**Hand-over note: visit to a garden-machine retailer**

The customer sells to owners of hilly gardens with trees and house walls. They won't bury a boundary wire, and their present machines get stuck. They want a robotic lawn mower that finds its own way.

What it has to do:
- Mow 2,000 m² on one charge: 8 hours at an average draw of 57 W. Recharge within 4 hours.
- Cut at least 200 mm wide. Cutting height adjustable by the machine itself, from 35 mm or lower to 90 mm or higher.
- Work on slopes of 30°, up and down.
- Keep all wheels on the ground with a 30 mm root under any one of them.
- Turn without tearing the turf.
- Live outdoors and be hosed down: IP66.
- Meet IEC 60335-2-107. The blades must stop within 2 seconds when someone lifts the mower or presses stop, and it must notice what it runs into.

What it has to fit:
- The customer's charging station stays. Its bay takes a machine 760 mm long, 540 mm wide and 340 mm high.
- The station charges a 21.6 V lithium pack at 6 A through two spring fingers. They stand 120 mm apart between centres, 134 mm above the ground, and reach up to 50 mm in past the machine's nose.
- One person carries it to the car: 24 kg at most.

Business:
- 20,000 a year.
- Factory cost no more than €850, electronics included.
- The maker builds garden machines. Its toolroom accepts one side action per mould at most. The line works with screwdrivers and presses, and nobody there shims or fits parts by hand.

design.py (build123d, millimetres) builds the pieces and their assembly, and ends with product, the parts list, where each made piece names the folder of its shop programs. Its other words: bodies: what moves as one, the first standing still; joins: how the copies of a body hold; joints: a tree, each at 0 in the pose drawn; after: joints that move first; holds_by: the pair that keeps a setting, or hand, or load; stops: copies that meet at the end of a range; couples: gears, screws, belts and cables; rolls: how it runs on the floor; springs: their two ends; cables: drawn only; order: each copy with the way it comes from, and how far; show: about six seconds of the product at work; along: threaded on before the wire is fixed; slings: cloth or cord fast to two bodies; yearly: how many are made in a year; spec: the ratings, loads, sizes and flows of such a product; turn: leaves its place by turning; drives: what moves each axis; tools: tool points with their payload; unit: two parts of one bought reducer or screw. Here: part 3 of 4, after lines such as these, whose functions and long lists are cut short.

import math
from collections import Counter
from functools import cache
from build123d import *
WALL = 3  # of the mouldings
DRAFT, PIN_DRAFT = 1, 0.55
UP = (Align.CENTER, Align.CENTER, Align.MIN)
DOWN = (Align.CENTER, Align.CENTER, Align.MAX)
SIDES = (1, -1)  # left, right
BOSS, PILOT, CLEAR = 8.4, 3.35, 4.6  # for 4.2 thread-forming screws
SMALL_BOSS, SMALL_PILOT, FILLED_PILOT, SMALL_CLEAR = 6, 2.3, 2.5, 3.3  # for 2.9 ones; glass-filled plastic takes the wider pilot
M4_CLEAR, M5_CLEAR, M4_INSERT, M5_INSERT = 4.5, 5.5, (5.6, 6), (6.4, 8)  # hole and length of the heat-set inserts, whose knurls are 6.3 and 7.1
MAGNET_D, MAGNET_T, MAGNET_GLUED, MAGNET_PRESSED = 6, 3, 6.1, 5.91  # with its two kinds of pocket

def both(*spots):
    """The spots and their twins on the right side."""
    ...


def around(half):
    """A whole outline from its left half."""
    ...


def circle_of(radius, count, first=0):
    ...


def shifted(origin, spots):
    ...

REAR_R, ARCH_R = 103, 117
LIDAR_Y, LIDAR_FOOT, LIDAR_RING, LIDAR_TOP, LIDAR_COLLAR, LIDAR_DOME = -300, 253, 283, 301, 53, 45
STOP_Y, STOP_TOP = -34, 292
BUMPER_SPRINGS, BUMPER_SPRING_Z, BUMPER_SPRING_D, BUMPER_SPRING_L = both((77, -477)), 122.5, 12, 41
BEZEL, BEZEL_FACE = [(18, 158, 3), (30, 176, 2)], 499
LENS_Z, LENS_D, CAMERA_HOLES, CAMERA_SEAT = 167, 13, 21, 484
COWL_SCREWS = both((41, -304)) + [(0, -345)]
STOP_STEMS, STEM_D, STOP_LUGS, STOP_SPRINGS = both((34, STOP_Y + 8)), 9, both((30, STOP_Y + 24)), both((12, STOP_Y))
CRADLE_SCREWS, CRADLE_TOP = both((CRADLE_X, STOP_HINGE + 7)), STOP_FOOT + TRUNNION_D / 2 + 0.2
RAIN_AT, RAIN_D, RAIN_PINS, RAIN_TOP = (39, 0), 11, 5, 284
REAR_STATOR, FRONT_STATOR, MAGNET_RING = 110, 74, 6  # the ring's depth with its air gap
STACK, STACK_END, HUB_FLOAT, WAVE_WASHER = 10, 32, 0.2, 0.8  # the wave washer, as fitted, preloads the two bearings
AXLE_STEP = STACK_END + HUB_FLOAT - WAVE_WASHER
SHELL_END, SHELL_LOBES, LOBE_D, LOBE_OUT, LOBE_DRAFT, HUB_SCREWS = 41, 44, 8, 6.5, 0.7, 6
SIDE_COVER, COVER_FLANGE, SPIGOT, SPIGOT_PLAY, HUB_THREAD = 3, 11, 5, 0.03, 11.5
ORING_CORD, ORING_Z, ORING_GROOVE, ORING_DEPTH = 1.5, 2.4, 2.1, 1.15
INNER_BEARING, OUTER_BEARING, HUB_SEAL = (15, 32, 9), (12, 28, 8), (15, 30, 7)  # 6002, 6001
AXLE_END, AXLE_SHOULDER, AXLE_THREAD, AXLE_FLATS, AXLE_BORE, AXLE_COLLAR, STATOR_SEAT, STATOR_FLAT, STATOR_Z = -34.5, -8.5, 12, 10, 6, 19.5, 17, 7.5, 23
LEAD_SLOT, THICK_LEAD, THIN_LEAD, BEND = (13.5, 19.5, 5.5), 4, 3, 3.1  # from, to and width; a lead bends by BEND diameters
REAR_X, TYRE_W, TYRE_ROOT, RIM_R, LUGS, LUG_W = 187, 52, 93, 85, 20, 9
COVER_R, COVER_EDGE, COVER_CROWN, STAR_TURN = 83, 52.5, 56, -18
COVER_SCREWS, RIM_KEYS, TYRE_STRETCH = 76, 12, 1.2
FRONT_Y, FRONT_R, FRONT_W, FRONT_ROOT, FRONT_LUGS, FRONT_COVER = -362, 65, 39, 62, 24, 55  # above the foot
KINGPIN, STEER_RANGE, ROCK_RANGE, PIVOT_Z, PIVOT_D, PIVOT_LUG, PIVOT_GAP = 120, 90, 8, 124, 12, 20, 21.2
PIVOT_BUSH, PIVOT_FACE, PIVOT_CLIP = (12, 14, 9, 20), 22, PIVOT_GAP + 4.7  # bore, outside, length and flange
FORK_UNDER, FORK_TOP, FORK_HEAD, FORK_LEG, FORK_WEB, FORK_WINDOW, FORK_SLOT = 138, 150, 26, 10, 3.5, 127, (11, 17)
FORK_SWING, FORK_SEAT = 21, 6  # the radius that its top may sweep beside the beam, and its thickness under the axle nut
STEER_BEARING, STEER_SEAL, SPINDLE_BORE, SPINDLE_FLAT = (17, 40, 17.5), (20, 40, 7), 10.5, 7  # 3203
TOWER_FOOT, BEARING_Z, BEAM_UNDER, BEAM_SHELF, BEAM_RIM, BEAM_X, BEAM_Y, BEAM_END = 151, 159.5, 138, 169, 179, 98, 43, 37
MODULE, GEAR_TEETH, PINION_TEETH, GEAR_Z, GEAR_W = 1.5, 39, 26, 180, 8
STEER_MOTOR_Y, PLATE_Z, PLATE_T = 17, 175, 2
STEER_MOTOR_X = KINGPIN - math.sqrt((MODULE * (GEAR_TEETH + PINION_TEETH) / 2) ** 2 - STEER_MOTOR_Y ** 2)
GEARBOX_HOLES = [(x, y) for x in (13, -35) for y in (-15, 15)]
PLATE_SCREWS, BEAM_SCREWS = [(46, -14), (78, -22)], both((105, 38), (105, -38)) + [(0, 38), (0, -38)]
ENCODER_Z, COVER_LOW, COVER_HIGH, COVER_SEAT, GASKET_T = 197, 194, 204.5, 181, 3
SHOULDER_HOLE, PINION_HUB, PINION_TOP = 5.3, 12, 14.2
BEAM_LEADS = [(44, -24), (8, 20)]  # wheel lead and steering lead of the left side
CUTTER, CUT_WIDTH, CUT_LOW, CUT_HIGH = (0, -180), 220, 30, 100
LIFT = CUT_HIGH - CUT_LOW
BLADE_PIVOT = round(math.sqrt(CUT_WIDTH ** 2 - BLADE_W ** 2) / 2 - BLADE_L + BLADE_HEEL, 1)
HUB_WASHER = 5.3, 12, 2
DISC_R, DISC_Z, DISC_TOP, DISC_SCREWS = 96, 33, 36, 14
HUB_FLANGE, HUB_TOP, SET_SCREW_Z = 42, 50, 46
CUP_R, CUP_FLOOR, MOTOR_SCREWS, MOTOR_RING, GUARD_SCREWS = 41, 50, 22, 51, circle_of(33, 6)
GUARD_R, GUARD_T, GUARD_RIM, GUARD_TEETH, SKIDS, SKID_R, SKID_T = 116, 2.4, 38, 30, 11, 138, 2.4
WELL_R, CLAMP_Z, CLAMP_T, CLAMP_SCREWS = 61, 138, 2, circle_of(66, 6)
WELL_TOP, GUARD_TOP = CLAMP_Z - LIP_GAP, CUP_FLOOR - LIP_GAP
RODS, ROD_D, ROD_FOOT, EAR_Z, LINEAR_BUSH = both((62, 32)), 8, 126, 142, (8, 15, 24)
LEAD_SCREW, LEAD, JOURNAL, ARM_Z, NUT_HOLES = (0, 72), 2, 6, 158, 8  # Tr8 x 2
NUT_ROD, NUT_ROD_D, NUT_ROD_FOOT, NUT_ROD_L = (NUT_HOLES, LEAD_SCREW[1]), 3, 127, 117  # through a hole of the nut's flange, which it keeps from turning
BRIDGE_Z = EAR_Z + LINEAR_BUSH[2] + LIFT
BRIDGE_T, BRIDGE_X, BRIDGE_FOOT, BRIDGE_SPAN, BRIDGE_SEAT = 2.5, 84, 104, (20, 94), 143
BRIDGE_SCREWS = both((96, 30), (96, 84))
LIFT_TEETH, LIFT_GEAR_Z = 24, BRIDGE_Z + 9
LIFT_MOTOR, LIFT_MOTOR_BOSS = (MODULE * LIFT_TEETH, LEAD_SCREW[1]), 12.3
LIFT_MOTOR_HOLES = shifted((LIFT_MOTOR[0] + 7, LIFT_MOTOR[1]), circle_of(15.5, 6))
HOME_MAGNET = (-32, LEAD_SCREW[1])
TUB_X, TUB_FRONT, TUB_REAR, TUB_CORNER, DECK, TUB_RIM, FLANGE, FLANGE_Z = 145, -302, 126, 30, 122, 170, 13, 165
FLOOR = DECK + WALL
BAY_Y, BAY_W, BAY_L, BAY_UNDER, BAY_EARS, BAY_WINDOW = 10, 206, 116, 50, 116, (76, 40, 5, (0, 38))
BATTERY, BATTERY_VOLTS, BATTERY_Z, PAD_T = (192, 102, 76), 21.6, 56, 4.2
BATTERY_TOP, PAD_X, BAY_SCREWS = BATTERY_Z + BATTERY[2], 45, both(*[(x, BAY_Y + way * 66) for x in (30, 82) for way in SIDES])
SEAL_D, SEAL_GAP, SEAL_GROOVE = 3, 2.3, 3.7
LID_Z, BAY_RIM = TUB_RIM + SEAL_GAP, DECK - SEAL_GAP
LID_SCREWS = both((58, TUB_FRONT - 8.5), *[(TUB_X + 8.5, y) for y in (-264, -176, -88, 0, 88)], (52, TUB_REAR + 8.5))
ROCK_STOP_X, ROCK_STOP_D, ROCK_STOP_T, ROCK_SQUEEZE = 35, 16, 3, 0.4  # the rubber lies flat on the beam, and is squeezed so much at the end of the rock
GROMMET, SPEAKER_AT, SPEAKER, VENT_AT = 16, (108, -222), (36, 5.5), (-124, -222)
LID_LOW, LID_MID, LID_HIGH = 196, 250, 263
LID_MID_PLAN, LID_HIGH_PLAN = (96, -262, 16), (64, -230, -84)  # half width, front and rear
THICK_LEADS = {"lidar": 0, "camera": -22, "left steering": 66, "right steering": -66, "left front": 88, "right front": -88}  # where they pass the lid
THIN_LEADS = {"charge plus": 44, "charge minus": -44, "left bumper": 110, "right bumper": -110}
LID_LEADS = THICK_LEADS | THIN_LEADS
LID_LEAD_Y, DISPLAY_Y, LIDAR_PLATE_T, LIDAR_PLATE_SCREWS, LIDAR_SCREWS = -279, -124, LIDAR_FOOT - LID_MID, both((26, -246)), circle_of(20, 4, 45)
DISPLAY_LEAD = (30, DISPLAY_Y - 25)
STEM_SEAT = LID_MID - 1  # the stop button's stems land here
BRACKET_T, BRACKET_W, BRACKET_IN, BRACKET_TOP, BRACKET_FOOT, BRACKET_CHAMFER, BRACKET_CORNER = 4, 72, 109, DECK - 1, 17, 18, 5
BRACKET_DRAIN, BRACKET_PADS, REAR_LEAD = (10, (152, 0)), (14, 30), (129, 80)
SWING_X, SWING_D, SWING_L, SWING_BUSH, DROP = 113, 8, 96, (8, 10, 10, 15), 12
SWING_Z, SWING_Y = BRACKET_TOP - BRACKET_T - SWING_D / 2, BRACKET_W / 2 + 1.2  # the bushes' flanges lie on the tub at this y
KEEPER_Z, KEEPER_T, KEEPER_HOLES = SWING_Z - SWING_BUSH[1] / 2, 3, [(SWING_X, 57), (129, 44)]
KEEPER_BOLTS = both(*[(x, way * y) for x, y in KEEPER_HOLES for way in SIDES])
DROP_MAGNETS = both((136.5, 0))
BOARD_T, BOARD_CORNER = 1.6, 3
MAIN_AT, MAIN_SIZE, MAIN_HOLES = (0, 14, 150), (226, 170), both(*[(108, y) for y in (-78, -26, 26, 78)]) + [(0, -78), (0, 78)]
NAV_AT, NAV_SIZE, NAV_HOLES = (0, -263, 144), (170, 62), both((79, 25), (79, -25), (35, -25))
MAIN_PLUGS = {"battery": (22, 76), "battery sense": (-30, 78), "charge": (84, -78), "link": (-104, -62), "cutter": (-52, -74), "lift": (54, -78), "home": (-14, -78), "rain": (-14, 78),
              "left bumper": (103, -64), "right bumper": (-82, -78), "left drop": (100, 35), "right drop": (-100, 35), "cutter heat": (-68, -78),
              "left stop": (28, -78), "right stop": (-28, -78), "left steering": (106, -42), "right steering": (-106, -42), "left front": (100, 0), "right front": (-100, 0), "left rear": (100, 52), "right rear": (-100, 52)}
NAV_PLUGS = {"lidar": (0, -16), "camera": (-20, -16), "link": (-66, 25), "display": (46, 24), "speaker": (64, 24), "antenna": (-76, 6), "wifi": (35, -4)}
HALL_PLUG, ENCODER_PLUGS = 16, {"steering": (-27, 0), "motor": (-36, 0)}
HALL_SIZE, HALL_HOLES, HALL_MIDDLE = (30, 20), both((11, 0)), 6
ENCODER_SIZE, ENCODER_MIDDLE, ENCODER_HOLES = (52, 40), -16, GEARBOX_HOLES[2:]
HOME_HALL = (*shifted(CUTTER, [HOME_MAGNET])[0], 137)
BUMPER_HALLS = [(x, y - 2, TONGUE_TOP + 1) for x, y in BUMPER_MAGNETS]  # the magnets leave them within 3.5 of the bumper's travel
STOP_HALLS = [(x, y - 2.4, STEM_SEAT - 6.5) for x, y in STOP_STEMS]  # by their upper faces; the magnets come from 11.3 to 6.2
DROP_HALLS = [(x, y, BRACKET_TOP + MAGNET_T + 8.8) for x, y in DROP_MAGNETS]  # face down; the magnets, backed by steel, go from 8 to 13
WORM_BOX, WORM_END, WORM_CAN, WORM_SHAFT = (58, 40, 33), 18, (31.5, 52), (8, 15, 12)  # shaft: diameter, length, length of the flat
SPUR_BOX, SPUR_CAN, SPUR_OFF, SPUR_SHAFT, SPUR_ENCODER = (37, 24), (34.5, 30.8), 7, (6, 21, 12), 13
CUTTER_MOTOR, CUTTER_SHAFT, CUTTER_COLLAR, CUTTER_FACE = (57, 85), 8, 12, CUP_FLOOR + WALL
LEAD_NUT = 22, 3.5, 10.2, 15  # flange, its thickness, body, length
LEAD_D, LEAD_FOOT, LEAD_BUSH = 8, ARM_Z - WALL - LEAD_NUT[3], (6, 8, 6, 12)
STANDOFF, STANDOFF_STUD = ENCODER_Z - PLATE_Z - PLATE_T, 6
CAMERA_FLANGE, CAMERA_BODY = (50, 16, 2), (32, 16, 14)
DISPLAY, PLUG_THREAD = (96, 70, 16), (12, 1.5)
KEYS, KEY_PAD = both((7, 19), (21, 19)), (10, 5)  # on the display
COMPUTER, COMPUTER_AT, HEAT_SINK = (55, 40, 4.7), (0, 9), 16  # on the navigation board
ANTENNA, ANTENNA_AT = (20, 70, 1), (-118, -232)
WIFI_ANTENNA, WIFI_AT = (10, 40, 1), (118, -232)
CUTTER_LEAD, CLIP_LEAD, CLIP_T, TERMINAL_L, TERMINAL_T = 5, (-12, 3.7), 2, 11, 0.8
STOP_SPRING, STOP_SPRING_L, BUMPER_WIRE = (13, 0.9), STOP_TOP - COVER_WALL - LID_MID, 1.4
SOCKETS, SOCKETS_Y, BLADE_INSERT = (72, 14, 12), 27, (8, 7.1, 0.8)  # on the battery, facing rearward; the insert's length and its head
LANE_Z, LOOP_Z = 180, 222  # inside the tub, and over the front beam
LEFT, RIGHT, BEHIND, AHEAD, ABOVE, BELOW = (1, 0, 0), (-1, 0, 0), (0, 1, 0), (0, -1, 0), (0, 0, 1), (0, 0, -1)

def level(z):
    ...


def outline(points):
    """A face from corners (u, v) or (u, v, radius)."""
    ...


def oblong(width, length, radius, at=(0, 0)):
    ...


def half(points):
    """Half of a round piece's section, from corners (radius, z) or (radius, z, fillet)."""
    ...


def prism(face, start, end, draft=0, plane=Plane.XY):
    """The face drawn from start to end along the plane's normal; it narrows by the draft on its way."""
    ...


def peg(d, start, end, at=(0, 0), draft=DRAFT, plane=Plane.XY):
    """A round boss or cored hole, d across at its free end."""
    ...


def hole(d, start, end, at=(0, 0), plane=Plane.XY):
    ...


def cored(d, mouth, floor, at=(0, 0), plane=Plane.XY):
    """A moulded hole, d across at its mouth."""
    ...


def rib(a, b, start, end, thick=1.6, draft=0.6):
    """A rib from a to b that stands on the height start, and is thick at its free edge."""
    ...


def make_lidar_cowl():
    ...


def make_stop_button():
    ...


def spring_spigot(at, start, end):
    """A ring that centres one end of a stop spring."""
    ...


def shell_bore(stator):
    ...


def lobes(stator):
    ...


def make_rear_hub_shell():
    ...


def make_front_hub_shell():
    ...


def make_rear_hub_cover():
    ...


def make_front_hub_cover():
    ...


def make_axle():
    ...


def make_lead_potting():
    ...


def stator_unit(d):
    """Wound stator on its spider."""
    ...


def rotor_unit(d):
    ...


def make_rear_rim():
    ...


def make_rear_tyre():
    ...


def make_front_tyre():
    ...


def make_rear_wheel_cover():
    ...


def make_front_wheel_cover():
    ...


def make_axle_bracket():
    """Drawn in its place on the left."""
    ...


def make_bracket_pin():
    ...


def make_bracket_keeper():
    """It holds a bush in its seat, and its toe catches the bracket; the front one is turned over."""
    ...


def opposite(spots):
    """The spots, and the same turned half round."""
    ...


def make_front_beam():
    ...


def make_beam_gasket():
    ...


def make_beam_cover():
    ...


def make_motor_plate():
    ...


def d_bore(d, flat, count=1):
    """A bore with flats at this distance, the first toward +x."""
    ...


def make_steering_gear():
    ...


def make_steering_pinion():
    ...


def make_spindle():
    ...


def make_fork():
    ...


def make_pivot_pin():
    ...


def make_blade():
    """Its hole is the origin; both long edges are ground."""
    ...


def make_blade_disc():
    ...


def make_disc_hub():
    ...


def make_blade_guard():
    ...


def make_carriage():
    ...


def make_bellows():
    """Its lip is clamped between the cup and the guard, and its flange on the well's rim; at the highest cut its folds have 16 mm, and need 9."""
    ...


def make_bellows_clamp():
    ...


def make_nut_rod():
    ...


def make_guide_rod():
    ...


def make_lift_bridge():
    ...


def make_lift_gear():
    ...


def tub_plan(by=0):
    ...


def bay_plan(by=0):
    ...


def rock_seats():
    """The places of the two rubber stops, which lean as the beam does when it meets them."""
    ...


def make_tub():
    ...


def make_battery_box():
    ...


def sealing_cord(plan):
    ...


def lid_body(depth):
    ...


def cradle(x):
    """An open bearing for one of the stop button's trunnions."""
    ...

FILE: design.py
def make_lid():
    halls, under, seal = [at for hall in STOP_HALLS for at in shifted(hall, HALL_HOLES)], LID_MID - WALL, FLANGE_Z + SEAL_GAP
    with BuildPart() as lid:
        add(lid_body(0))
        extrude(level(LID_Z) * tub_plan(FLANGE), WALL)
        add(prism(tub_plan(SEAL_GROOVE - 0.4), LID_Z, seal, DRAFT) - prism(tub_plan(0.5), seal, LID_Z, DRAFT))  # the tongue that presses on the seal
        add([cradle(x) for x, _ in CRADLE_SCREWS] + [peg(BOSS - 0.6, LID_MID, CRADLE_TOP, at, PIN_DRAFT) for at in CRADLE_SCREWS] + [spring_spigot(at, LID_MID, LID_MID + 5) for at in STOP_SPRINGS])
        add(lid_body(WALL), mode=Mode.SUBTRACT)
        add(rib(*both((LID_MID_PLAN[0] - WALL, STOP_Y + 17)), LID_MID - 1, LID_MID - 14, 1.8))  # under the stop button
        add([peg(BOSS, LID_MID - 1, LID_MID - 17.5, at) for at in LIDAR_PLATE_SCREWS] + [peg(SMALL_BOSS, under + 1, end, at) for at in halls for end in (STOP_HALLS[0][2], LID_MID + 3)])
        add([cored(PILOT, LID_MID, LID_MID - 15, at) for at in LIDAR_PLATE_SCREWS] + [cored(SMALL_PILOT, STOP_HALLS[0][2], LID_MID + 1, at) for at in halls]
            + [cored(PILOT, *ends, at) for at in CRADLE_SCREWS for ends in ((CRADLE_TOP, CRADLE_TOP - 16), (under, CRADLE_TOP - 18))] + [peg(STEM_D + 3, LID_MID, STEM_SEAT, hall[:2], 20) for hall in STOP_HALLS]
            + [hole(CLEAR, LID_Z, LID_Z + WALL, at) for at in LID_SCREWS] + [hole(GROMMET, LID_LOW - WALL, LID_LOW, (x, LID_LEAD_Y)) for x in LID_LEADS.values()]
            + [hole(12.3, under, LID_MID, RAIN_AT), prism(oblong(20, 8, 3, DISPLAY_LEAD), LID_HIGH - WALL, LID_HIGH)], mode=Mode.SUBTRACT)
    return lid.part


def make_lidar_plate():
    with BuildPart() as plate:
        with BuildSketch():
            add(outline(around([(9, -352, 6), (50, -305, 8), (34, -238, 6)])))
            with Locations(*LIDAR_PLATE_SCREWS):
                Circle(CLEAR / 2, mode=Mode.SUBTRACT)
            with Locations(*COWL_SCREWS, *shifted((0, LIDAR_Y), LIDAR_SCREWS)):
                Circle(1.7, mode=Mode.SUBTRACT)
            with Locations((0, LID_LEAD_Y)):
                Circle(6, mode=Mode.SUBTRACT)
        extrude(amount=LIDAR_PLATE_T)
    return plate.part


def make_battery_pad():
    with BuildPart() as pad:
        extrude(oblong(40, BATTERY[1] - 10, 4), PAD_T)
    return pad.part


def bare_board(size, holes, middle=(0, 0), d=3.2):
    with BuildPart() as board:
        extrude(oblong(*size, BOARD_CORNER, middle), BOARD_T)
        with Locations(*holes):
            Hole(d / 2)
    return board.part


def make_main_board():
    return bare_board(MAIN_SIZE, MAIN_HOLES)


def make_navigation_board():
    return bare_board(NAV_SIZE, NAV_HOLES)


def make_hall_board():
    return bare_board(HALL_SIZE, HALL_HOLES, (0, HALL_MIDDLE))


def make_encoder_board():
    return bare_board(ENCODER_SIZE, ENCODER_HOLES, (ENCODER_MIDDLE, 0), 4.3)


def ring(bore, outside, start, end):
    with BuildPart() as part:
        revolve(half([(bore / 2, start), (outside / 2, start), (outside / 2, end), (bore / 2, end)]))
    return part.part


def screw(d, length, head, high, point=0, socket=0):
    """A pan or button head screw; with a point it forms its own thread, and with a socket it takes a hexagon key."""
    tip = [(0, -length), (0.1 * d, -length), (d / 2, 0.8 * d - length)] if point else [(0, -length), (0.38 * d, -length), (d / 2, 0.12 * d - length)]
    crown = [(head / 2, 0.9 * high), (0.45 * head, high)] if high >= d else [(head / 2, 0.4 * high), (0.3 * head, high)]
    with BuildPart() as part:
        revolve(half([*tip, (d / 2, 0), (head / 2, 0), *crown, (0, high)]))
        with BuildSketch(level(high)):
            if socket:
                RegularPolygon(socket / 2, 6, major_radius=False)
            else:
                Rectangle(0.5 * head, 0.2 * d)
                Rectangle(0.2 * d, 0.5 * head)
        extrude(amount=-0.55 * high, mode=Mode.SUBTRACT)
    return part.part


def nut(d, flats, high):
    with BuildPart() as part:
        with BuildSketch():
            RegularPolygon(flats / 2, 6, major_radius=False)
            Circle(d / 2, mode=Mode.SUBTRACT)
        extrude(amount=high)
    return part.part


def make_lock_nut():
    with BuildPart() as part:
        add(nut(AXLE_THREAD, 18, 10.8))
        revolve(half([(AXLE_THREAD / 2, 10.8), (8.45, 10.8), (7.2, 14.4), (AXLE_THREAD / 2, 14.4)]))
    return part.part


def bearing_rings(bore, outside, width):
    race = bore + 0.32 * (outside - bore)
    return ring(bore, race, 0, width), ring(race + 0.6, outside, 0, width)


def shaft_seal(bore, outside, width):
    r, h = bore / 2, (outside - bore) / 2
    case = [(0.93, 0), (1, 0.1), (1, 0.9), (0.93, 1), (0.76, 1), (0.72, 0.28)]
    lip = [(0.3, 0.28), (0.36, 0.88), (0.23, 0.95), (0, 0.72), (0.2, 0.28), (0, 0.1), (0, 0.04), (0.22, 0)]
    with BuildPart() as seal:
        revolve(half([(r + a * h, b * width) for a, b in case] + [(r + a * width, b * width) for a, b in lip]))
    return seal.part


def o_ring(bore):
    with BuildPart() as part:
        Torus((bore + ORING_CORD) / 2, ORING_CORD / 2)
    return part.part


def flanged_bush(bore, outside, length, flange):
    with BuildPart() as bush:
        revolve(half([(bore / 2 + 0.02, 1), (flange / 2, 1), (flange / 2, 0), (outside / 2 + 0.03, 0), (outside / 2 + 0.03, 1.8 - length), (outside / 2 - 0.4, 1 - length), (bore / 2 + 0.02, 1 - length)]))
    return bush.part


def make_grommet(lead=THICK_LEAD):
    seat, bore = GROMMET / 2, lead / 2
    with BuildPart() as grommet:
        revolve(half([(bore, 2), (seat + 2, 2, 0.8), (seat + 2, 0), (seat, 0), (seat, -WALL), (seat + 0.8, -WALL), (seat - 0.6, -WALL - 3), (bore, -WALL - 3)]))
    return grommet.part


def make_fork_grommet():
    """It lies on z = 0, on the fork's face."""
    oval = lambda by: oblong(FORK_SLOT[0] + 2 * by, FORK_SLOT[1] + 2 * by, 4 + by)
    with BuildPart() as grommet:
        add([prism(oval(1.2), 0, 1.2), prism(oval(-0.2), 0, -FORK_WEB), prism(oval(0.6), -FORK_WEB, -FORK_WEB - 1.5, 30)])
        add(prism(oval(-1.6), 2, -FORK_WEB - 2), mode=Mode.SUBTRACT)
    return grommet.part


def make_lead_clip():
    """About its screw; the lead runs along y."""
    x, z = CLIP_LEAD
    with BuildPart() as clip:
        add([prism(oblong(abs(x) + 4.5, 10, 1, ((x + 4.5) / 2, 0)), 0, CLIP_T), hole(2 * z, -5, 5, CLIP_LEAD, Plane.XZ)])
        add([hole(CLEAR, 0, CLIP_T), hole(CUTTER_LEAD, -5, 5, CLIP_LEAD, Plane.XZ)], mode=Mode.SUBTRACT)
    return clip.part


def make_ring_terminal():
    """About its stud; the barrel points along y."""
    with BuildPart() as terminal:
        with BuildSketch():
            with Locations((0, 2)):
                SlotCenterToCenter(4, 5.5, rotation=90)
            Circle(1.6, mode=Mode.SUBTRACT)
        extrude(amount=TERMINAL_T)
        add(hole(3.6, -5, -TERMINAL_L, (0, 1.8), Plane.XZ))
        add(hole(2, -6.8, -TERMINAL_L, (0, 1.8), Plane.XZ), mode=Mode.SUBTRACT)
    return terminal.part


def make_circlip():
    groove, lug, width, gap = 8.1, 3.8, 2.3, 3.3  # DIN 471, 17 x 1
    with BuildPart() as clip:
        with BuildSketch():
            with Locations((0, 0.2 * width)):
                Circle(groove + 0.8 * width)
            Rectangle(3 * gap, groove + lug, align=(Align.CENTER, Align.MAX))
            Circle(groove + lug, mode=Mode.INTERSECT)
            Circle(groove, mode=Mode.SUBTRACT)
            Rectangle(gap, 2 * groove, align=(Align.CENTER, Align.MAX), mode=Mode.SUBTRACT)
            with Locations(*both((gap, -groove - 1.6))):
                Circle(0.85, mode=Mode.SUBTRACT)
        extrude(amount=1)
    return clip.part


def make_e_clip():
    groove, outside = 9, 18.5  # DIN 6799
    with BuildPart() as clip:
        with BuildSketch():
            Circle(outside / 2)
            Circle(groove / 2, mode=Mode.SUBTRACT)
            Rectangle(outside, 0.85 * groove, align=(Align.MIN, Align.CENTER), mode=Mode.SUBTRACT)
        extrude(amount=1.1)
    return clip.part


def plain_rod(d, start, end):
    with BuildPart() as rod:
        revolve(half([(0, start), (d / 2, start), (d / 2, end), (0, end)]))
    return rod.part


def make_blade_insert():
    """It goes in from above, so that the blade's screw draws it against its head."""
    long, head, high = BLADE_INSERT
    with BuildPart() as insert:
        revolve(half([(2, 0), (M4_INSERT[0] / 2, 0), (M4_INSERT[0] / 2, long), (head / 2, long), (head / 2, long + high), (2, long + high)]))
    return insert.part


def make_rock_stop():
    with BuildPart() as foot:
        Cone(0.42 * ROCK_STOP_D, ROCK_STOP_D / 2, ROCK_STOP_T, align=DOWN)
    return foot.part


def make_set_screw():
    with BuildPart() as grub:
        Cylinder(2, 6, align=DOWN)
        chamfer(grub.edges().group_by(Axis.Z)[0], 0.45)
        with BuildSketch():
            RegularPolygon(1, 6, major_radius=False)
        extrude(amount=-2.3, mode=Mode.SUBTRACT)
    return grub.part


def shoulder_screw(length, shoulder, head):
    """M4 with a shoulder of 5, which bears on z = 0."""
    with BuildPart() as part:
        revolve(half([(0, -length), (1.6, -length), (2, 0.5 - length), (2, 0), (2.5, 0), (2.5, shoulder), (head / 2, shoulder), (head / 2, shoulder + 0.8), (3, shoulder + 2), (0, shoulder + 2)]))
        with BuildSketch(level(shoulder + 2)):
            Rectangle(4.4, 0.9)
            Rectangle(0.9, 4.4)
        extrude(amount=-1.6, mode=Mode.SUBTRACT)
    return part.part


def make_standoff():
    with BuildPart() as standoff:
        with BuildSketch():
            RegularPolygon(3.5, 6, major_radius=False)
        extrude(amount=STANDOFF)
        Cylinder(2, STANDOFF_STUD, align=DOWN)
        add(hole(4, STANDOFF, STANDOFF - 8), mode=Mode.SUBTRACT)
    return standoff.part


def make_steering_motor():
    length, width, high = WORM_BOX
    back = WORM_END - length - WORM_CAN[1]
    with BuildPart() as motor:
        extrude(oblong(length, width, 3, (WORM_END - length / 2, 0)), -high)
        add([hole(13, 0, 1), hole(WORM_CAN[0], WORM_END - length, back, (0, -high / 2), Plane.YZ), hole(12.6, back, back - 2.4, (0, -high / 2), Plane.YZ)])
        with Locations(*[(back - 4, side * 10.4, -high / 2) for side in SIDES]):
            Box(8, 0.5, 2.8)  # solder tags
        add([hole(WORM_SHAFT[0] + 0.1, -high, 1)] + [hole(4, 0, -6, at) for at in GEARBOX_HOLES], mode=Mode.SUBTRACT)
    return motor.part


def d_shaft(d, length, flat_length, flat, start):
    """A motor's shaft, with its flat toward +x."""
    with BuildPart() as shaft:
        add(hole(d, start, length - flat_length))
        add(prism(d_bore(d, flat), length - flat_length, length))
    return shaft.part


def make_lift_motor():
    middle, end = (SPUR_OFF, 0), -SPUR_BOX[1] - SPUR_CAN[1]
    with BuildPart() as motor:
        add([hole(SPUR_BOX[0], 0, -SPUR_BOX[1], middle), hole(SPUR_CAN[0], -SPUR_BOX[1], end, middle), hole(12, 0, 6)])
        add([hole(14, end, end - SPUR_ENCODER, middle), hole(SPUR_CAN[0] - 2, end - 2.5, end - 4.1, middle), prism(oblong(15, 6, 0.5, (SPUR_OFF, 11)), end - 2.5, end - 9.5)])  # encoder and plug
        add([hole(SPUR_SHAFT[0] + 0.06, -6, 6)] + [hole(3, 0, -3, at) for at in shifted(middle, circle_of(15.5, 6))], mode=Mode.SUBTRACT)
    return motor.part


def make_cutter_motor():
    r, length, bore = CUTTER_MOTOR[0] / 2, CUTTER_MOTOR[1], CUTTER_COLLAR / 2 + 0.05
    with BuildPart() as motor:
        revolve(half([(bore, -2), (11.4, -2), (11.4, 0), (r, 0, 1), (r, 12), (r - 0.5, 12), (r - 0.5, length - 12), (r, length - 12), (r, length, 3), (0, length), (0, length - 8), (bore, length - 8)]))
        add([hole(4, 0, 8, at) for at in circle_of(MOTOR_SCREWS, 4, 45)], mode=Mode.SUBTRACT)
    return motor.part


def make_cutter_shaft():
    collar, end = HUB_TOP - CUTTER_FACE, DISC_Z + 1 - CUTTER_FACE
    with BuildPart() as shaft:
        add(hole(CUTTER_COLLAR, collar, CUTTER_MOTOR[1] - 8.1))
        add(prism(d_bore(CUTTER_SHAFT, CUTTER_SHAFT / 2 - 0.5), collar, end))
        add(hole(5, end, end + 10), mode=Mode.SUBTRACT)
    return shaft.part


def make_lead_screw():
    with BuildPart() as spindle:
        add([hole(LEAD_D, LEAD_FOOT, BRIDGE_Z - 1.6), hole(JOURNAL, LEAD_FOOT - 7, LIFT_GEAR_Z)])
        add(prism(d_bore(JOURNAL, 2.5), LIFT_GEAR_Z, LIFT_GEAR_Z + 12))
    return spindle.part


def make_lead_nut():
    flange, thick, body, length = LEAD_NUT
    with BuildPart() as part:
        add([hole(flange, 0, thick), hole(body, 0, thick - length)])
        add([hole(LEAD_D + 0.1, thick, thick - length)] + [hole(3.5, 0, thick, at) for at in circle_of(NUT_HOLES, 4)], mode=Mode.SUBTRACT)
    return part.part


def make_battery():
    with BuildPart() as battery:
        Box(*BATTERY, align=UP)
        fillet(battery.edges(), 4)
        extrude(level(BATTERY[2]) * oblong(*SOCKETS[:2], 2, (0, SOCKETS_Y - BAY_Y)), SOCKETS[2])
    return battery.part


def make_lidar():
    collar, dome, high = LIDAR_COLLAR / 2, LIDAR_DOME / 2, LIDAR_RING - LIDAR_FOOT
    with BuildPart() as lidar:
        with BuildSketch(Plane.XZ):
            with BuildLine():
                Polyline((0, LIDAR_TOP - LIDAR_FOOT), (0, 0), (collar, 0), (collar, high - 1), (collar - 1, high), (dome, high))
                TangentArc((0, LIDAR_TOP - LIDAR_FOOT), (dome, high), tangent=(1, 0))
            make_face()
        revolve()
        add([hole(3, 0, 6, at) for at in LIDAR_SCREWS], mode=Mode.SUBTRACT)
    return lidar.part


def make_camera():
    """It looks along +z from its flange."""
    reach = BEZEL_FACE - 1 - CAMERA_SEAT
    with BuildPart() as camera:
        extrude(oblong(*CAMERA_FLANGE[:2], 3), -CAMERA_FLANGE[2])
        extrude(oblong(*CAMERA_BODY[:2], 3), -CAMERA_BODY[2])
        revolve(half([(0, 0), (LENS_D / 2, 0), (LENS_D / 2, reach), (LENS_D / 2 - 1.5, reach), (LENS_D / 2 - 2, reach - 0.8), (0, reach - 0.3)]))
        add([hole(SMALL_CLEAR, 0, -CAMERA_FLANGE[2], at) for at in both((CAMERA_HOLES, 0))], mode=Mode.SUBTRACT)
    return camera.part


def make_display():
    with BuildPart() as display:
        extrude(oblong(*DISPLAY[:2], 6), DISPLAY[2])
        with BuildSketch(level(DISPLAY[2])):
            with Locations((0, -12)):
                RectangleRounded(70, 28, 2)
        extrude(amount=-0.5, mode=Mode.SUBTRACT)
    return display.part


def make_rain_sensor():
    high = RAIN_TOP - LID_MID
    with BuildPart() as sensor:
        revolve(half([(0, -11), (PLUG_THREAD[0] / 2, -11), (PLUG_THREAD[0] / 2, 0), (9, 0), (9, 4), (RAIN_D / 2, 4), (RAIN_D / 2, high), (0, high)]))
        add([hole(2.6, high, high + 1, at) for at in both((RAIN_PINS / 2, 0))])
    return sensor.part


def make_vent():
    with BuildPart() as vent:
        revolve(half([(3, -11), (PLUG_THREAD[0] / 2, -11), (PLUG_THREAD[0] / 2, 0), (8.5, 0), (8.5, 6, 2), (0, 6), (0, 3), (3, 3)]))
    return vent.part


def make_speaker():
    """Its rim stands on z = 0 and its magnet points up."""
    r, deep = SPEAKER[0] / 2, SPEAKER[1]
    with BuildPart() as speaker:
        revolve(half([(r, 0), (r, 1.2), (r - 2.7, 1.2), (r - 3.1, 3.5), (8, 3.5), (8, deep), (0, deep), (0, 1), (5.8, 2.4), (r - 2.4, 0.7), (r - 2.4, 0)]))
    return speaker.part


def make_computer():
    with BuildPart() as module:
        extrude(oblong(*COMPUTER[:2], 3), COMPUTER[2])
    return module.part

def make_heat_sink():
    with BuildPart() as sink:
        Box(*COMPUTER[:2], HEAT_SINK, align=UP)
        with Locations((0, 0, 3)), GridLocations(5.4, 0, 10, 1):
            Box(4.2, COMPUTER[1], HEAT_SINK, align=UP, mode=Mode.SUBTRACT)
    return sink.part


def make_antenna(size):
    with BuildPart() as antenna:
        extrude(oblong(*size[:2], 2), -size[2])
    return antenna.part


def make_bumper_spring():
    return ring(BUMPER_SPRING_D - 2 * BUMPER_WIRE, BUMPER_SPRING_D, 0, BUMPER_SPRING_L)


def make_stop_spring():
    return ring(STOP_SPRING[0] - 2 * STOP_SPRING[1], STOP_SPRING[0], 0, STOP_SPRING_L)


def named(name, count=1, group=0):
    """The names of a piece's copies, counted off in groups."""
    return [f"{name}-{group * count + k + 1}" for k in range(count)]


def made(name, material, finish, **more):
    return {name: {"folder": name.lower().replace(" ", "_"), "material": material, "finish": finish, **more}}


def bought(title, *names, **more):
    return {name: {"bought": title, **more} for name in names}


def bearing(kind, name, *grams):
    """Its inner and its outer ring."""
    return {f"{name} bearing {part} ring": {"bought": kind, "material": "bearing steel", "finish": "ground steel", "grams": mass} for part, mass in zip(("inner", "outer"), grams)}


def tapped(d, pitch, spots, start, end, male=False):
    return [{"male": male, "d": d, "pitch": pitch, "from": [x, y, start], "to": [x, y, end]} for x, y in spots]


def put(names, way=None, travel=30, path=None):
    return {"put": names, **({"from": list(way), "travel": travel} if way else {"path": path} if path else {})}


def aside(name, steps, *way, **path):
    """A group that is built aside, and then put in."""
    return [{"group": name, "steps": steps}, put([f"@{name}"], *way, **path)]


def way(body, corners, d):
    """A cable's points along straight runs, with a bend of a little over three diameters at each corner."""
    corners = [Vector(corner) for corner in corners]
    runs = [(b - a).normalized() for a, b in zip(corners, corners[1:])]
    points = [(corners[0], runs[0])]
    for corner, before, after in zip(corners[1:], runs, runs[1:]):
        reach = BEND * d * math.tan(math.radians(before.get_angle(after)) / 2)
        points += [(corner - before * reach, before), (corner + after * reach, after)]
    return [[body, [round(v, 2) for v in point], [round(v, 3) for v in heading]] for point, heading in [*points, (corners[-1], runs[-1])]]


def cable(d, *ways, finish="black rubber"):
    return {"d": d, "finish": finish, "through": [point for body, corners in ways for point in way(body, corners, d)]}


def down_to(plug, z=LANE_Z, plugs=MAIN_PLUGS, board=MAIN_AT):
    """The last two corners of a lead that drops into a plug."""
    x, y = shifted(board, [plugs[plug]])[0]
    return [(x, y, z), (x, y, board[2] + BOARD_T)]


def through_lid(lead, lane, plug=None):
    """From above the lid's grommet, along the tub's side wall, to the main board."""
    x, end = LID_LEADS[lead], down_to(plug or lead)
    return [(x, LID_LEAD_Y, LOOP_Z), (x, LID_LEAD_Y, LANE_Z), (lane, LID_LEAD_Y + 55, LANE_Z), (lane, end[0][1] - 22, LANE_Z), *end]


def battery_lead(plug, beside=0):
    """From its socket on the pack, under the main board and round its rear edge; the loop pays out when the pack is lowered."""
    (x, y), start, under, turn = shifted(MAIN_AT, [MAIN_PLUGS[plug]])[0], SOCKETS_Y + SOCKETS[1] / 2, BATTERY_TOP + 7, TUB_REAR - 12
    return "chassis", [(x + beside, *spot) for spot in ((start, under), (turn, under), (turn, LANE_Z), (y, LANE_Z), (y, MAIN_AT[2] + BOARD_T))]


def slack_to(plug, reach):
    """From under the lid's grommet to the navigation board, in a loop that lets the lid be raised."""
    x, z = LID_LEADS[plug], LANE_Z - 3
    return [(x, LID_LEAD_Y, z), (x, LID_LEAD_Y + 42, z), (x + reach, LID_LEAD_Y + 42, z), (x + reach, LID_LEAD_Y + 14, z - 5), *down_to(plug, z - 6, NAV_PLUGS, NAV_AT)]


def wheel_lead(x, y, z, side, stator):
    """From the winding into the axle's bore; x is the hub motor's place, counted outward."""
    slot = side * (x + LEAD_SLOT[1])
    return [(slot, y, z + stator / 2 - 16), (slot, y, z)]


def side_cables(side, hand):
    beam = lambda *corners: [(side * x, FRONT_Y + side * y, z) for x, y, z in corners]
    (wheel_x, wheel_y), steering = BEAM_LEADS
    toward = lambda part, z: (KINGPIN + (wheel_x - KINGPIN) * part, wheel_y * part, z)
    plug, motor = (shifted((STEER_MOTOR_X, STEER_MOTOR_Y), [spot])[0] for spot in ENCODER_PLUGS.values())
    tag = (STEER_MOTOR_X + WORM_END - WORM_BOX[0] - WORM_CAN[1] - 8, STEER_MOTOR_Y + 10.4, PLATE_Z - WORM_BOX[2] / 2)
    loop = lambda lead: (LID_LEADS[lead] - side * 6, LID_LEAD_Y - 26, LOOP_Z)
    own = lambda *corners: [(side * x, y, z) for x, y, z in corners]
    stop, bump, drop = ((x, y, z + rise) for (x, y, z), rise in ((STOP_HALLS[0], 2), (BUMPER_HALLS[0], 3.6), (DROP_HALLS[0], -2)))  # the plugs' heights
    stop_y, drop_x, sag = stop[1] - HALL_PLUG, drop[0] - HALL_PLUG, REAR_R - 15
    return [
        cable(THICK_LEAD, (f"{hand} bracket", [*wheel_lead(REAR_X, 0, REAR_R, side, REAR_STATOR), *own((REAR_X + AXLE_END - 14, 0, REAR_R), (REAR_X + AXLE_END - 16, 16, REAR_R - 6))]),
              ("chassis", [*own((REAR_LEAD[0], REAR_LEAD[1] - 20, sag), (*REAR_LEAD, sag), (*REAR_LEAD, LANE_Z)), *down_to(f"{hand} rear")])),
        cable(THICK_LEAD, (f"{hand} fork", [*wheel_lead(KINGPIN, FRONT_Y, FRONT_R, side, FRONT_STATOR), *beam((KINGPIN + AXLE_END - 13, 0, FRONT_R), (KINGPIN + AXLE_END - 13, 0, FORK_WINDOW - 1), (KINGPIN, 0, FORK_WINDOW - 1), (KINGPIN, 0, FORK_TOP))]),
              ("beam", beam(toward(0, GEAR_Z), toward(0, COVER_HIGH - 5.4), toward(0.5, COVER_HIGH - 5.4), toward(0.68, GEAR_Z + 5), toward(1, GEAR_Z + 5), toward(1, COVER_HIGH + 2))),
              ("chassis", [loop(f"{hand} front"), *through_lid(f"{hand} front", side * 128)])),
        cable(THICK_LEAD, ("beam", beam((*plug, ENCODER_Z), (*plug, GEAR_Z), (*steering, GEAR_Z), (*steering, COVER_HIGH + 2))), ("chassis", [loop(f"{hand} steering"), *through_lid(f"{hand} steering", side * 122)])),
        cable(2.5, ("beam", beam((*motor, ENCODER_Z), (*motor, GEAR_Z + 6), (tag[0] - 10, tag[1], GEAR_Z + 6), (tag[0] - 10, *tag[1:]), tag))),
        cable(2.5, ("chassis", [*own((stop[0], stop_y, stop[2]), (stop[0], stop_y - 12, stop[2]), (stop[0], stop_y - 12, LANE_Z + 24), (80, 2, LANE_Z + 24), (80, 2, LANE_Z + 4)), *down_to(f"{hand} stop", LANE_Z + 4)])),
        cable(THIN_LEAD, ("chassis", [*own((bump[0], bump[1] + HALL_PLUG, bump[2]), *[(bump[0], FRONT_Y - BEAM_Y - 5.5, z) for z in (bump[2], LOOP_Z - 4)]), *through_lid(f"{hand} bumper", side * 109)])),
        cable(2.5, ("chassis", [*own((drop_x, 0, drop[2]), (drop_x - 9, 0, drop[2]), (drop_x - 9, 0, drop[2] + 15.6), (drop_x + 9, 0, drop[2] + 15.6), (drop_x + 9, 0, LANE_Z - 8)), *down_to(f"{hand} drop", LANE_Z - 8)])),
    ]


def cutter_cable():
    """It arches over at the height of half the lift, so that it is as long at either end of the stroke, and comes down to its clip."""
    y, low, lane = CUTTER[1] - 14, ARM_Z + 8, LANE_Z + 6
    x, clip_y, z = BRIDGE_SCREWS[1][0] + CLIP_LEAD[0], CUTTER[1] + BRIDGE_SCREWS[1][1], BRIDGE_SEAT + BRIDGE_T + CLIP_LEAD[1]
    arch = [(-70, y, low + LIFT / 2), (-86, y, low + LIFT / 2), (-86, y, z), (x, clip_y - 18, z), (x, clip_y + 25, z), (x, clip_y + 25, lane), (x, clip_y + 78, lane)]
    return cable(CUTTER_LEAD, ("carriage", [(-10, y, CUTTER_FACE + CUTTER_MOTOR[1]), (-10, y, low), (-30, y, low)]), ("chassis", [*arch, *down_to("cutter", lane)]))


def over_beam(start, step, to):
    """From a part in the nose, up under the hood and back over the front beam."""
    return [start, tuple(Vector(start) + step), (to, FRONT_Y - 40, LOOP_Z - 6), (to, FRONT_Y, LOOP_Z + 2)]


def hub_steps(k, hand, kind):
    """One hub motor; k counts the four from 0."""
    one, own = lambda *names: [f"{name}-{k + 1}" for name in names], lambda name: [f"{kind} {name}-{k % 2 + 1}"]
    out, inward = (SIDES[k % 2], 0, 0), (-SIDES[k % 2], 0, 0)
    cover = [put(own("hub cover")), put(one("Hub seal"), out), put(one("Inboard bearing inner ring", "Inboard bearing outer ring"), out), put(own("O-ring"), out)]
    shell = [put(own("hub shell")), put(one("Outboard bearing inner ring", "Outboard bearing outer ring"), inward, 50), put(own("rotor"), inward, 50)]
    return [put(one("Axle")), put(own("stator"), out, 45), put(one("Wave washer"), out), {"put": one("Lead potting"), "in_place": "poured"},
            *aside(f"{hand} {kind.lower()} cover", cover, inward, 45), *aside(f"{hand} {kind.lower()} shell", shell, out, 50), put(named("Hub screw", HUB_SCREWS, k), inward)]


def rear_steps(k, hand):
    out, inward = (SIDES[k], 0, 0), (-SIDES[k], 0, 0)
    rim = [put(named("Rear rim", 1, k)), put(named("Rear tyre", 1, k), out, 60)]
    bracket = [put(named("Axle bracket", 1, k)), put(named("Bracket pin", 1, k), BELOW), put(named("Drop magnet", 1, k), ABOVE), *[put([bush], toward) for bush, toward in zip(named("Bracket bush", 2, k), (BEHIND, AHEAD)[::SIDES[k]])]]
    return aside(f"{hand} rear wheel", [
        *hub_steps(k, hand, "Rear"), *aside(f"{hand} rim", rim, out, 55), put(named("Rim screw", HUB_SCREWS, k), out), put(named("Rear wheel cover", 1, k), out), put(named("Rear cover screw", 3, k), inward, 55),
        *aside(f"{hand} bracket", bracket, inward, 40), put(named("Axle nut", 1, k), inward)], BELOW, 130)


def fork_steps(k, hand):
    own = lambda name: named(name, 1, k)
    return aside(f"{hand} fork", [put(own("Fork")), put(own("Spindle"), ABOVE), put(own("Spindle plug"), BELOW, 16), put(own("Fork grommet"), (SIDES[k], 0, 0))], BELOW, 60)


def front_steps(k, hand):
    out = (SIDES[k], 0, 0)
    wheel = [*hub_steps(k + 2, hand, "Front"), put(named("Front tyre", 1, k), out, 50), put(named("Front wheel cover", 1, k), out), put(named("Front cover screw", 3, k), out)]
    return [*aside(f"{hand} front wheel", wheel, path=[[SIDES[k] * 27, 0, 0], [0, 0, -140]]), put(named("Axle nut", 1, k + 2), (-SIDES[k], 0, 0), 20)]


def wheel_copies(k, kind):
    """What turns with one wheel."""
    own = [f"{kind} {name}-{k % 2 + 1}" for name in ("rotor", "hub shell", "hub cover", "O-ring", "tyre", "wheel cover")]
    rim = named("Rear rim", 1, k) + named("Rim screw", HUB_SCREWS, k) if kind == "Rear" else []
    return own + rim + named(f"{kind} cover screw", 3, k % 2) + named("Hub screw", HUB_SCREWS, k) + [f"{name}-{k + 1}" for name in ("Hub seal", "Inboard bearing outer ring", "Outboard bearing outer ring")]


def axle_copies(k):
    """What stands still in one hub motor, beside its stator."""
    return [f"{name}-{k + 1}" for name in ("Axle", "Axle nut", "Lead potting", "Inboard bearing inner ring", "Outboard bearing inner ring", "Wave washer")]


def hub_joins(k, kind):
    """The outer rings turn, and are pressed in; the inner rings slip on to the axle."""
    own, one = lambda name: f"{kind} {name}-{k % 2 + 1}", lambda name: f"{name}-{k + 1}"
    return [[own("stator"), one("Axle"), "press"], [own("rotor"), own("hub shell"), "glue"], [one("Hub seal"), own("hub cover"), "press"], [one("Lead potting"), one("Axle"), "glue"],
            [one("Inboard bearing outer ring"), own("hub cover"), "press"], [one("Outboard bearing outer ring"), own("hub shell"), "press"],
            [own("tyre"), own("rim"), "snap"] if kind == "Rear" else [own("tyre"), own("hub shell"), "press"]]


def pairs(names, others, how):
    """Each of the names joined to its share of the others."""
    return [[name, others[k * len(others) // len(names)], how] for k, name in enumerate(names)]


def hinge(name, on, at, axis, **more):
    return {"name": name, "type": "hinge", "on": on, "moves": name, "at": list(at), "axis": list(axis), **more}


def over(spots, z):
    """Places that face up, at one height."""
    return [Pos(x, y, z) for x, y, *_ in spots]


def under(spots, z):
    """Places that face down, at one height."""
    return [place * Rot(X=180) for place in over(spots, z)]


def ahead(spots, depth, way=1):
    """Places (x, z) at a depth ahead of the rear axle, that face forward or, with way -1, back."""
    return [Pos(x, -depth, z) * Rot(X=90 * way) for x, z in spots]


if __name__ == "__main__":
    flip, sides = Rot(X=180), [Rot(Z=0), Rot(Z=180)]  # the right side is the left one turned half round
    outward = lambda x, z: Plane((x, 0, z), (0, 1, 0), (1, 0, 0)).location
    front, cutter = Pos(0, FRONT_Y), Pos(*CUTTER)
    kingpins = [front * side * Pos(KINGPIN, 0) for side in sides]
    steerers = [front * side * Pos(STEER_MOTOR_X, STEER_MOTOR_Y) for side in sides]
    rear_axles, front_axles = [side * outward(REAR_X, REAR_R) for side in sides], [kingpin * outward(0, FRONT_R) for kingpin in kingpins]
    rear_wheels = [axle * Rot(Z=90 + side * STAR_TURN) for axle, side in zip(rear_axles, SIDES)]
    axles, wheels = rear_axles + front_axles, rear_wheels + front_axles
    stators = [REAR_STATOR] * 2 + [FRONT_STATOR] * 2
    pivot = [Pos(0, FRONT_Y, PIVOT_Z) * Rot(X=way * 90) for way in (1, -1)]
    blades = [cutter * Rot(Z=angle) * Pos(BLADE_PIVOT, 0) for angle in (0, 120, 240)]
    halls = [Pos(HOME_HALL), *[side * Pos(DROP_HALLS[0]) * Rot(Z=-90) * flip * Pos(Z=-BOARD_T) for side in sides], *map(Pos, BUMPER_HALLS), *[Pos(hall) * Rot(Z=180) * Pos(Z=-BOARD_T) for hall in STOP_HALLS]]
    hall_screws = [over(HALL_HOLES, BOARD_T) if from_parts_side else under(HALL_HOLES, 0) for from_parts_side in (True, False, False, True, True, False, False)]
    swings = [side * Pos(SWING_X, 0, SWING_Z) * Rot(X=way * 90) for side in sides for way in (-1, 1)]
    lead_screw, lift_motor = cutter * Pos(*LEAD_SCREW), cutter * Pos(*LIFT_MOTOR, BRIDGE_Z)
    computer = Pos(NAV_AT) * Pos(*COMPUTER_AT, BOARD_T)

    large, small = screw(4.2, 16, 8, 3.5, point=True), screw(2.9, 9.5, 5.5, 2.4, point=True)
    m3x5, m3x8, m4x12, m5x12 = screw(3, 5, 5.6, 2.4), screw(3, 8, 5.6, 2.4), screw(4, 12, 8, 3.1), screw(5, 12, 8.5, 5, socket=4)
    m4x6, m4x8, m4x10 = (screw(4, length, 7.6, 2.2, socket=2.5) for length in (6, 8, 10))
    m12_nut, m3_nut, washer, magnet = nut(12, 18, 6), nut(3, 5.5, 2.4), ring(4.3, 20, 0, 1), plain_rod(MAGNET_D, 0, MAGNET_T)
    inner_6001, outer_6001 = bearing_rings(*OUTER_BEARING)
    inner_6002, outer_6002 = bearing_rings(*INNER_BEARING)
    inner_3203, outer_3203 = bearing_rings(*STEER_BEARING)
    copies = lambda places, piece: [place * piece for place in places]
    grommet, lift_gear, lead_bush = make_grommet(), make_lift_gear(), flanged_bush(*LEAD_BUSH)

    assembly = Compound(children=[
        Location() * make_tub(),  # Tub-1
        *copies(under(KEEPER_BOLTS, KEEPER_Z), ring(5, M5_INSERT[0], -M5_INSERT[1], 0)),  # Bracket insert
        *copies(under(both(REAR_LEAD), DECK), grommet),  # Deck grommet
        Pos(*VENT_AT, DECK) * flip * make_vent(),  # Vent-1
        Pos(*VENT_AT, FLOOR) * m12_nut,  # Vent nut-1
        Pos(*SPEAKER_AT, FLOOR) * make_speaker(),  # Speaker-1
        *copies([seat * Rot(X=180) for seat in rock_seats()], make_rock_stop()),  # Rock stop

        *copies(axles, make_axle()),  # Axle
        *copies(rear_axles, stator_unit(REAR_STATOR)),  # Rear stator
        *copies(front_axles, stator_unit(FRONT_STATOR)),  # Front stator
        *copies(axles, make_lead_potting()),  # Lead potting
        *copies(rear_wheels, rotor_unit(REAR_STATOR)),  # Rear rotor
        *copies(front_axles, rotor_unit(FRONT_STATOR)),  # Front rotor
        *copies(rear_wheels, make_rear_hub_shell()),  # Rear hub shell
        *copies(front_axles, make_front_hub_shell()),  # Front hub shell
        *copies(rear_wheels, make_rear_hub_cover()),  # Rear hub cover
        *copies(front_axles, make_front_hub_cover()),  # Front hub cover
        *copies(rear_wheels, Pos(Z=ORING_Z) * o_ring(2 * shell_bore(REAR_STATOR) - 3)),  # Rear O-ring
        *copies(front_axles, Pos(Z=ORING_Z) * o_ring(2 * shell_bore(FRONT_STATOR) - 3)),  # Front O-ring
        *copies(axles, Pos(Z=STACK - INNER_BEARING[2] - HUB_SEAL[2]) * shaft_seal(*HUB_SEAL)),  # Hub seal
        *copies(axles, Pos(Z=STACK - INNER_BEARING[2]) * inner_6002),  # Inboard bearing inner ring
        *copies(axles, Pos(Z=STACK - INNER_BEARING[2]) * outer_6002),  # Inboard bearing outer ring
        *copies(axles, Pos(Z=STACK_END + HUB_FLOAT) * inner_6001),  # Outboard bearing inner ring
        *copies(axles, Pos(Z=STACK_END + HUB_FLOAT) * outer_6001),  # Outboard bearing outer ring
        *copies(axles, Pos(Z=AXLE_STEP) * ring(12.2, 16.8, 0, WAVE_WASHER)),  # Wave washer
        *copies([wheel * place for wheel, stator in zip(wheels, stators) for place in under(lobes(stator), -SIDE_COVER)], m4x12),  # Hub screw
        *copies([axle * Pos(Z=AXLE_SHOULDER - grip) * flip for axle, grip in zip(axles, [BRACKET_T] * 2 + [FORK_SEAT] * 2)], make_lock_nut()),  # Axle nut

        *copies(rear_wheels, make_rear_rim()),  # Rear rim
        *copies(rear_wheels, make_rear_tyre()),  # Rear tyre
        *copies([wheel * place for wheel in rear_wheels for place in over(lobes(REAR_STATOR), SHELL_LOBES + 2.5)], m4x12),  # Rim screw
        *copies(rear_wheels, make_rear_wheel_cover()),  # Rear wheel cover
        *copies([wheel * place for wheel in rear_wheels for place in under(circle_of(COVER_SCREWS, 3, 60), SHELL_LOBES - 4.5)], small),  # Rear cover screw
        *copies(sides, make_axle_bracket()),  # Axle bracket
        *copies(swings[::2], make_bracket_pin()),  # Bracket pin
        *copies([swing * Pos(Z=SWING_Y) * flip for swing in swings], flanged_bush(*SWING_BUSH)),  # Bracket bush
        *copies(over(DROP_MAGNETS, BRACKET_TOP), magnet),  # Drop magnet
        *copies([side * place for side in sides for place in (Pos(Z=KEEPER_Z - KEEPER_T), Pos(Z=KEEPER_Z) * flip)], make_bracket_keeper()),  # Bracket keeper
        *copies(under(KEEPER_BOLTS, KEEPER_Z - KEEPER_T), m5x12),  # Bracket bolt
        *copies(front_axles, make_front_tyre()),  # Front tyre
        *copies(front_axles, make_front_wheel_cover()),  # Front wheel cover
        *copies([wheel * place for wheel in front_axles for place in over(lobes(FRONT_STATOR)[1::2], SHELL_LOBES + 2.2)], m4x12),  # Front cover screw

        front * make_front_beam(),  # Front beam-1
        *copies(pivot, Pos(Z=PIVOT_LUG) * flanged_bush(*PIVOT_BUSH)),  # Pivot bush
        pivot[0] * make_pivot_pin(),  # Pivot pin-1
        *copies([place * Pos(Z=PIVOT_CLIP) * Rot(Z=-90 * way) for place, way in zip(pivot, SIDES)], make_e_clip()),  # Pivot clip
        *copies(kingpins, make_fork()),  # Fork
        *copies([kingpin * outward(AXLE_SHOULDER, FORK_WINDOW) for kingpin in kingpins], make_fork_grommet()),  # Fork grommet
        *copies(kingpins, make_spindle()),  # Spindle
        *copies(kingpins, ring(THICK_LEAD, SPINDLE_BORE + 1.1, FORK_UNDER + 4, FORK_UNDER + 14)),  # Spindle plug
        *copies(kingpins, Pos(Z=BEARING_Z) * inner_3203),  # Steering bearing inner ring
        *copies(kingpins, Pos(Z=BEARING_Z) * outer_3203),  # Steering bearing outer ring
        *copies(kingpins, Pos(Z=TOWER_FOOT + 0.5) * shaft_seal(*STEER_SEAL)),  # Steering seal
        *copies(kingpins, Pos(Z=GEAR_Z) * make_steering_gear()),  # Steering gear
        *copies(kingpins, Pos(Z=GEAR_Z + GEAR_W) * Rot(Z=-90) * make_circlip()),  # Steering circlip
        front * Pos(Z=PLATE_Z) * make_motor_plate(),  # Motor plate-1
        *copies([front * place for place in over(opposite(PLATE_SCREWS), PLATE_Z + PLATE_T)], m4x8),  # Plate screw
        *copies(steerers, Pos(Z=PLATE_Z) * make_steering_motor()),  # Steering motor
        *copies(steerers, Pos(Z=PLATE_Z) * d_shaft(*WORM_SHAFT, 3, -WORM_BOX[2])),  # Steering shaft
        *copies([motor * place for motor in steerers for place in over(GEARBOX_HOLES[:2], PLATE_Z + PLATE_T)], m4x6),  # Gearbox screw
        *copies([motor * place for motor in steerers for place in over(ENCODER_HOLES, PLATE_Z + PLATE_T)], make_standoff()),  # Standoff
        *copies(steerers, Pos(Z=GEAR_Z) * make_steering_pinion()),  # Steering pinion
        *copies(steerers, Pos(Z=GEAR_Z + PINION_TOP - MAGNET_T) * magnet),  # Encoder magnet
        *copies(steerers, Pos(Z=ENCODER_Z + BOARD_T) * flip * make_encoder_board()),  # Encoder board
        *copies([motor * place for motor in steerers for place in over(ENCODER_HOLES, ENCODER_Z + BOARD_T)], m4x6),  # Encoder screw
        front * Pos(Z=(BEAM_RIM + COVER_SEAT - GASKET_T) / 2) * make_beam_gasket(),  # Beam gasket-1
        front * make_beam_cover(),  # Beam cover-1
        *copies([front * place for place in over(BEAM_SCREWS, BEAM_RIM)], shoulder_screw(8, COVER_SEAT + WALL - BEAM_RIM, 9)),  # Beam screw
        *copies([front * place for place in over(opposite(BEAM_LEADS), COVER_HIGH)], grommet),  # Beam grommet

        cutter * make_carriage(),  # Carriage-1
        cutter * make_bellows(),  # Bellows-1
        cutter * Pos(Z=CLAMP_Z) * make_bellows_clamp(),  # Bellows clamp-1
        *copies([cutter * place for place in over(CLAMP_SCREWS, CLAMP_Z + CLAMP_T)], small),  # Clamp screw
        *copies([cutter * place for place in over(RODS, EAR_Z)], ring(ROD_D + 0.04, LINEAR_BUSH[1], 0, LINEAR_BUSH[2])),  # Linear bush
        *copies([cutter * place for place in over(RODS, BRIDGE_Z)], make_guide_rod()),  # Guide rod
        *copies([cutter * place for place in over(RODS, BRIDGE_Z + BRIDGE_T)], m4x8),  # Rod screw
        cutter * Pos(*HOME_MAGNET, EAR_Z) * magnet,  # Home magnet-1
        lead_screw * make_lead_screw(),  # Lead screw-1
        lead_screw * Pos(Z=ARM_Z - WALL - LEAD_NUT[1]) * make_lead_nut(),  # Lead nut-1
        cutter * Pos(*NUT_ROD, NUT_ROD_FOOT) * make_nut_rod(),  # Nut rod-1
        *copies([lead_screw * Pos(Z=LEAD_FOOT - 1), lead_screw * Pos(Z=BRIDGE_Z) * flip], lead_bush),  # Lead bush
        cutter * make_lift_bridge(),  # Lift bridge-1
        cutter * Pos(*BRIDGE_SCREWS[1], BRIDGE_SEAT + BRIDGE_T) * make_lead_clip(),  # Lead clip-1
        *copies([cutter * Pos(*at, BRIDGE_SEAT + BRIDGE_T + grip) for at, grip in zip(BRIDGE_SCREWS, (0, CLIP_T, 0, 0))], large),  # Bridge screw
        lift_motor * make_lift_motor(),  # Lift motor-1
        lift_motor * Rot(Z=180) * d_shaft(*SPUR_SHAFT, 2.5, -5.9),  # Lift shaft-1
        *copies([cutter * place for place in over(LIFT_MOTOR_HOLES[::2], BRIDGE_Z + BRIDGE_T)], m3x5),  # Lift motor screw
        *copies([lead_screw * Pos(Z=LIFT_GEAR_Z), lift_motor * Pos(Z=LIFT_GEAR_Z - BRIDGE_Z) * Rot(Z=180)], lift_gear),  # Lift gear
        cutter * Pos(Z=CUTTER_FACE - ORING_DEPTH / 2) * o_ring(MOTOR_RING),  # Motor O-ring-1
        cutter * Pos(Z=CUTTER_FACE) * make_cutter_motor(),  # Cutter motor-1
        cutter * Pos(Z=CUTTER_FACE) * make_cutter_shaft(),  # Cutter shaft-1
        *copies([cutter * place for place in under(circle_of(MOTOR_SCREWS, 4, 45), CUP_FLOOR)], m4x8),  # Cutter motor screw
        cutter * make_disc_hub(),  # Disc hub-1
        cutter * outward(CUTTER_SHAFT / 2 - 0.5 + 6, SET_SCREW_Z) * make_set_screw(),  # Hub set screw-1
        cutter * Pos(Z=DISC_Z) * flip * ring(*HUB_WASHER[:2], 0, HUB_WASHER[2]),  # Hub washer-1
        cutter * Pos(Z=DISC_Z - HUB_WASHER[2]) * flip * screw(5, 10, 9.5, 2.75, socket=3),  # Hub end screw-1
        cutter * make_blade_guard(),  # Blade guard-1
        *copies([cutter * place for place in under(GUARD_SCREWS, GUARD_TOP - GUARD_T)], screw(2.9, 13, 5.5, 2.4, point=True)),  # Guard screw
        cutter * make_blade_disc(),  # Blade disc-1
        *copies([cutter * place for place in under(circle_of(DISC_SCREWS, 3, 60), DISC_Z)], m4x10),  # Disc screw
        *copies(blades, Pos(Z=CUT_LOW + 1) * make_blade_insert()),  # Blade insert
        *copies(blades, Pos(Z=CUT_LOW) * make_blade()),  # Blade
        *copies(blades, Pos(Z=CUT_LOW + 1) * flip * shoulder_screw(6, 1, 10)),  # Blade screw

        Location() * make_battery_box(),  # Battery box-1
        Pos(Z=DECK - SEAL_GAP / 2) * sealing_cord(bay_plan(-WALL / 2)),  # Battery seal-1
        *copies(over(both((PAD_X, BAY_Y)), BAY_UNDER + WALL), make_battery_pad()),  # Battery pad
        Pos(0, BAY_Y, BATTERY_Z) * make_battery(),  # Battery-1
        *copies(under(BAY_SCREWS, BAY_EARS - WALL), large),  # Battery screw
        Pos(MAIN_AT) * make_main_board(),  # Main board-1
        *copies(over(shifted(MAIN_AT, MAIN_HOLES), MAIN_AT[2] + BOARD_T), small),  # Main board screw
        Pos(NAV_AT) * make_navigation_board(),  # Navigation board-1
        *copies(over(shifted(NAV_AT, NAV_HOLES), NAV_AT[2] + BOARD_T), small),  # Navigation board screw
        computer * make_computer(),  # Computer-1
        computer * Pos(Z=COMPUTER[2]) * make_heat_sink(),  # Heat sink-1
        *copies(halls, make_hall_board()),  # Hall board
        *copies([hall * place for hall, places in zip(halls, hall_screws) for place in places], small),  # Hall screw

        Pos(Z=FLANGE_Z + SEAL_GAP / 2) * sealing_cord(tub_plan(SEAL_GROOVE / 2)),  # Lid seal-1
        Location() * make_lid(),  # Lid-1
        *copies(over(LID_SCREWS, LID_Z + WALL), large),  # Lid screw
        *copies(over([(x, LID_LEAD_Y) for x in THICK_LEADS.values()], LID_LOW), grommet),  # Lid grommet
        *copies(over([(x, LID_LEAD_Y) for x in THIN_LEADS.values()], LID_LOW), make_grommet(THIN_LEAD)),  # Small grommet
        Pos(0, DISPLAY_Y, LID_HIGH) * make_display(),  # Display-1
        *copies(over(shifted((0, DISPLAY_Y), KEYS), LID_HIGH + DISPLAY[2]), plain_rod(KEY_PAD[0], 0, KEY_PAD[1])),  # Key pad
        Pos(*RAIN_AT, LID_MID) * make_rain_sensor(),  # Rain sensor-1
        Pos(*RAIN_AT, LID_MID - WALL) * flip * m12_nut,  # Rain sensor nut-1
        Pos(*ANTENNA_AT, LID_LOW - WALL) * make_antenna(ANTENNA),  # Antenna-1
        Pos(*WIFI_AT, LID_LOW - WALL) * make_antenna(WIFI_ANTENNA),  # Wi-Fi antenna-1
        Pos(Z=LID_MID) * make_lidar_plate(),  # Lidar plate-1
        *copies(over(LIDAR_PLATE_SCREWS, LID_MID + LIDAR_PLATE_T), large),  # Lidar plate screw
        Pos(0, LIDAR_Y, LIDAR_FOOT) * make_lidar(),  # Lidar-1
        *copies(under(shifted((0, LIDAR_Y), LIDAR_SCREWS), LID_MID), m3x8),  # Lidar screw
        Location() * make_lidar_cowl(),  # Lidar cowl-1
        *copies(under(COWL_SCREWS, LID_MID), small),  # Cowl screw
        Location() * make_stop_button(),  # Stop button-1
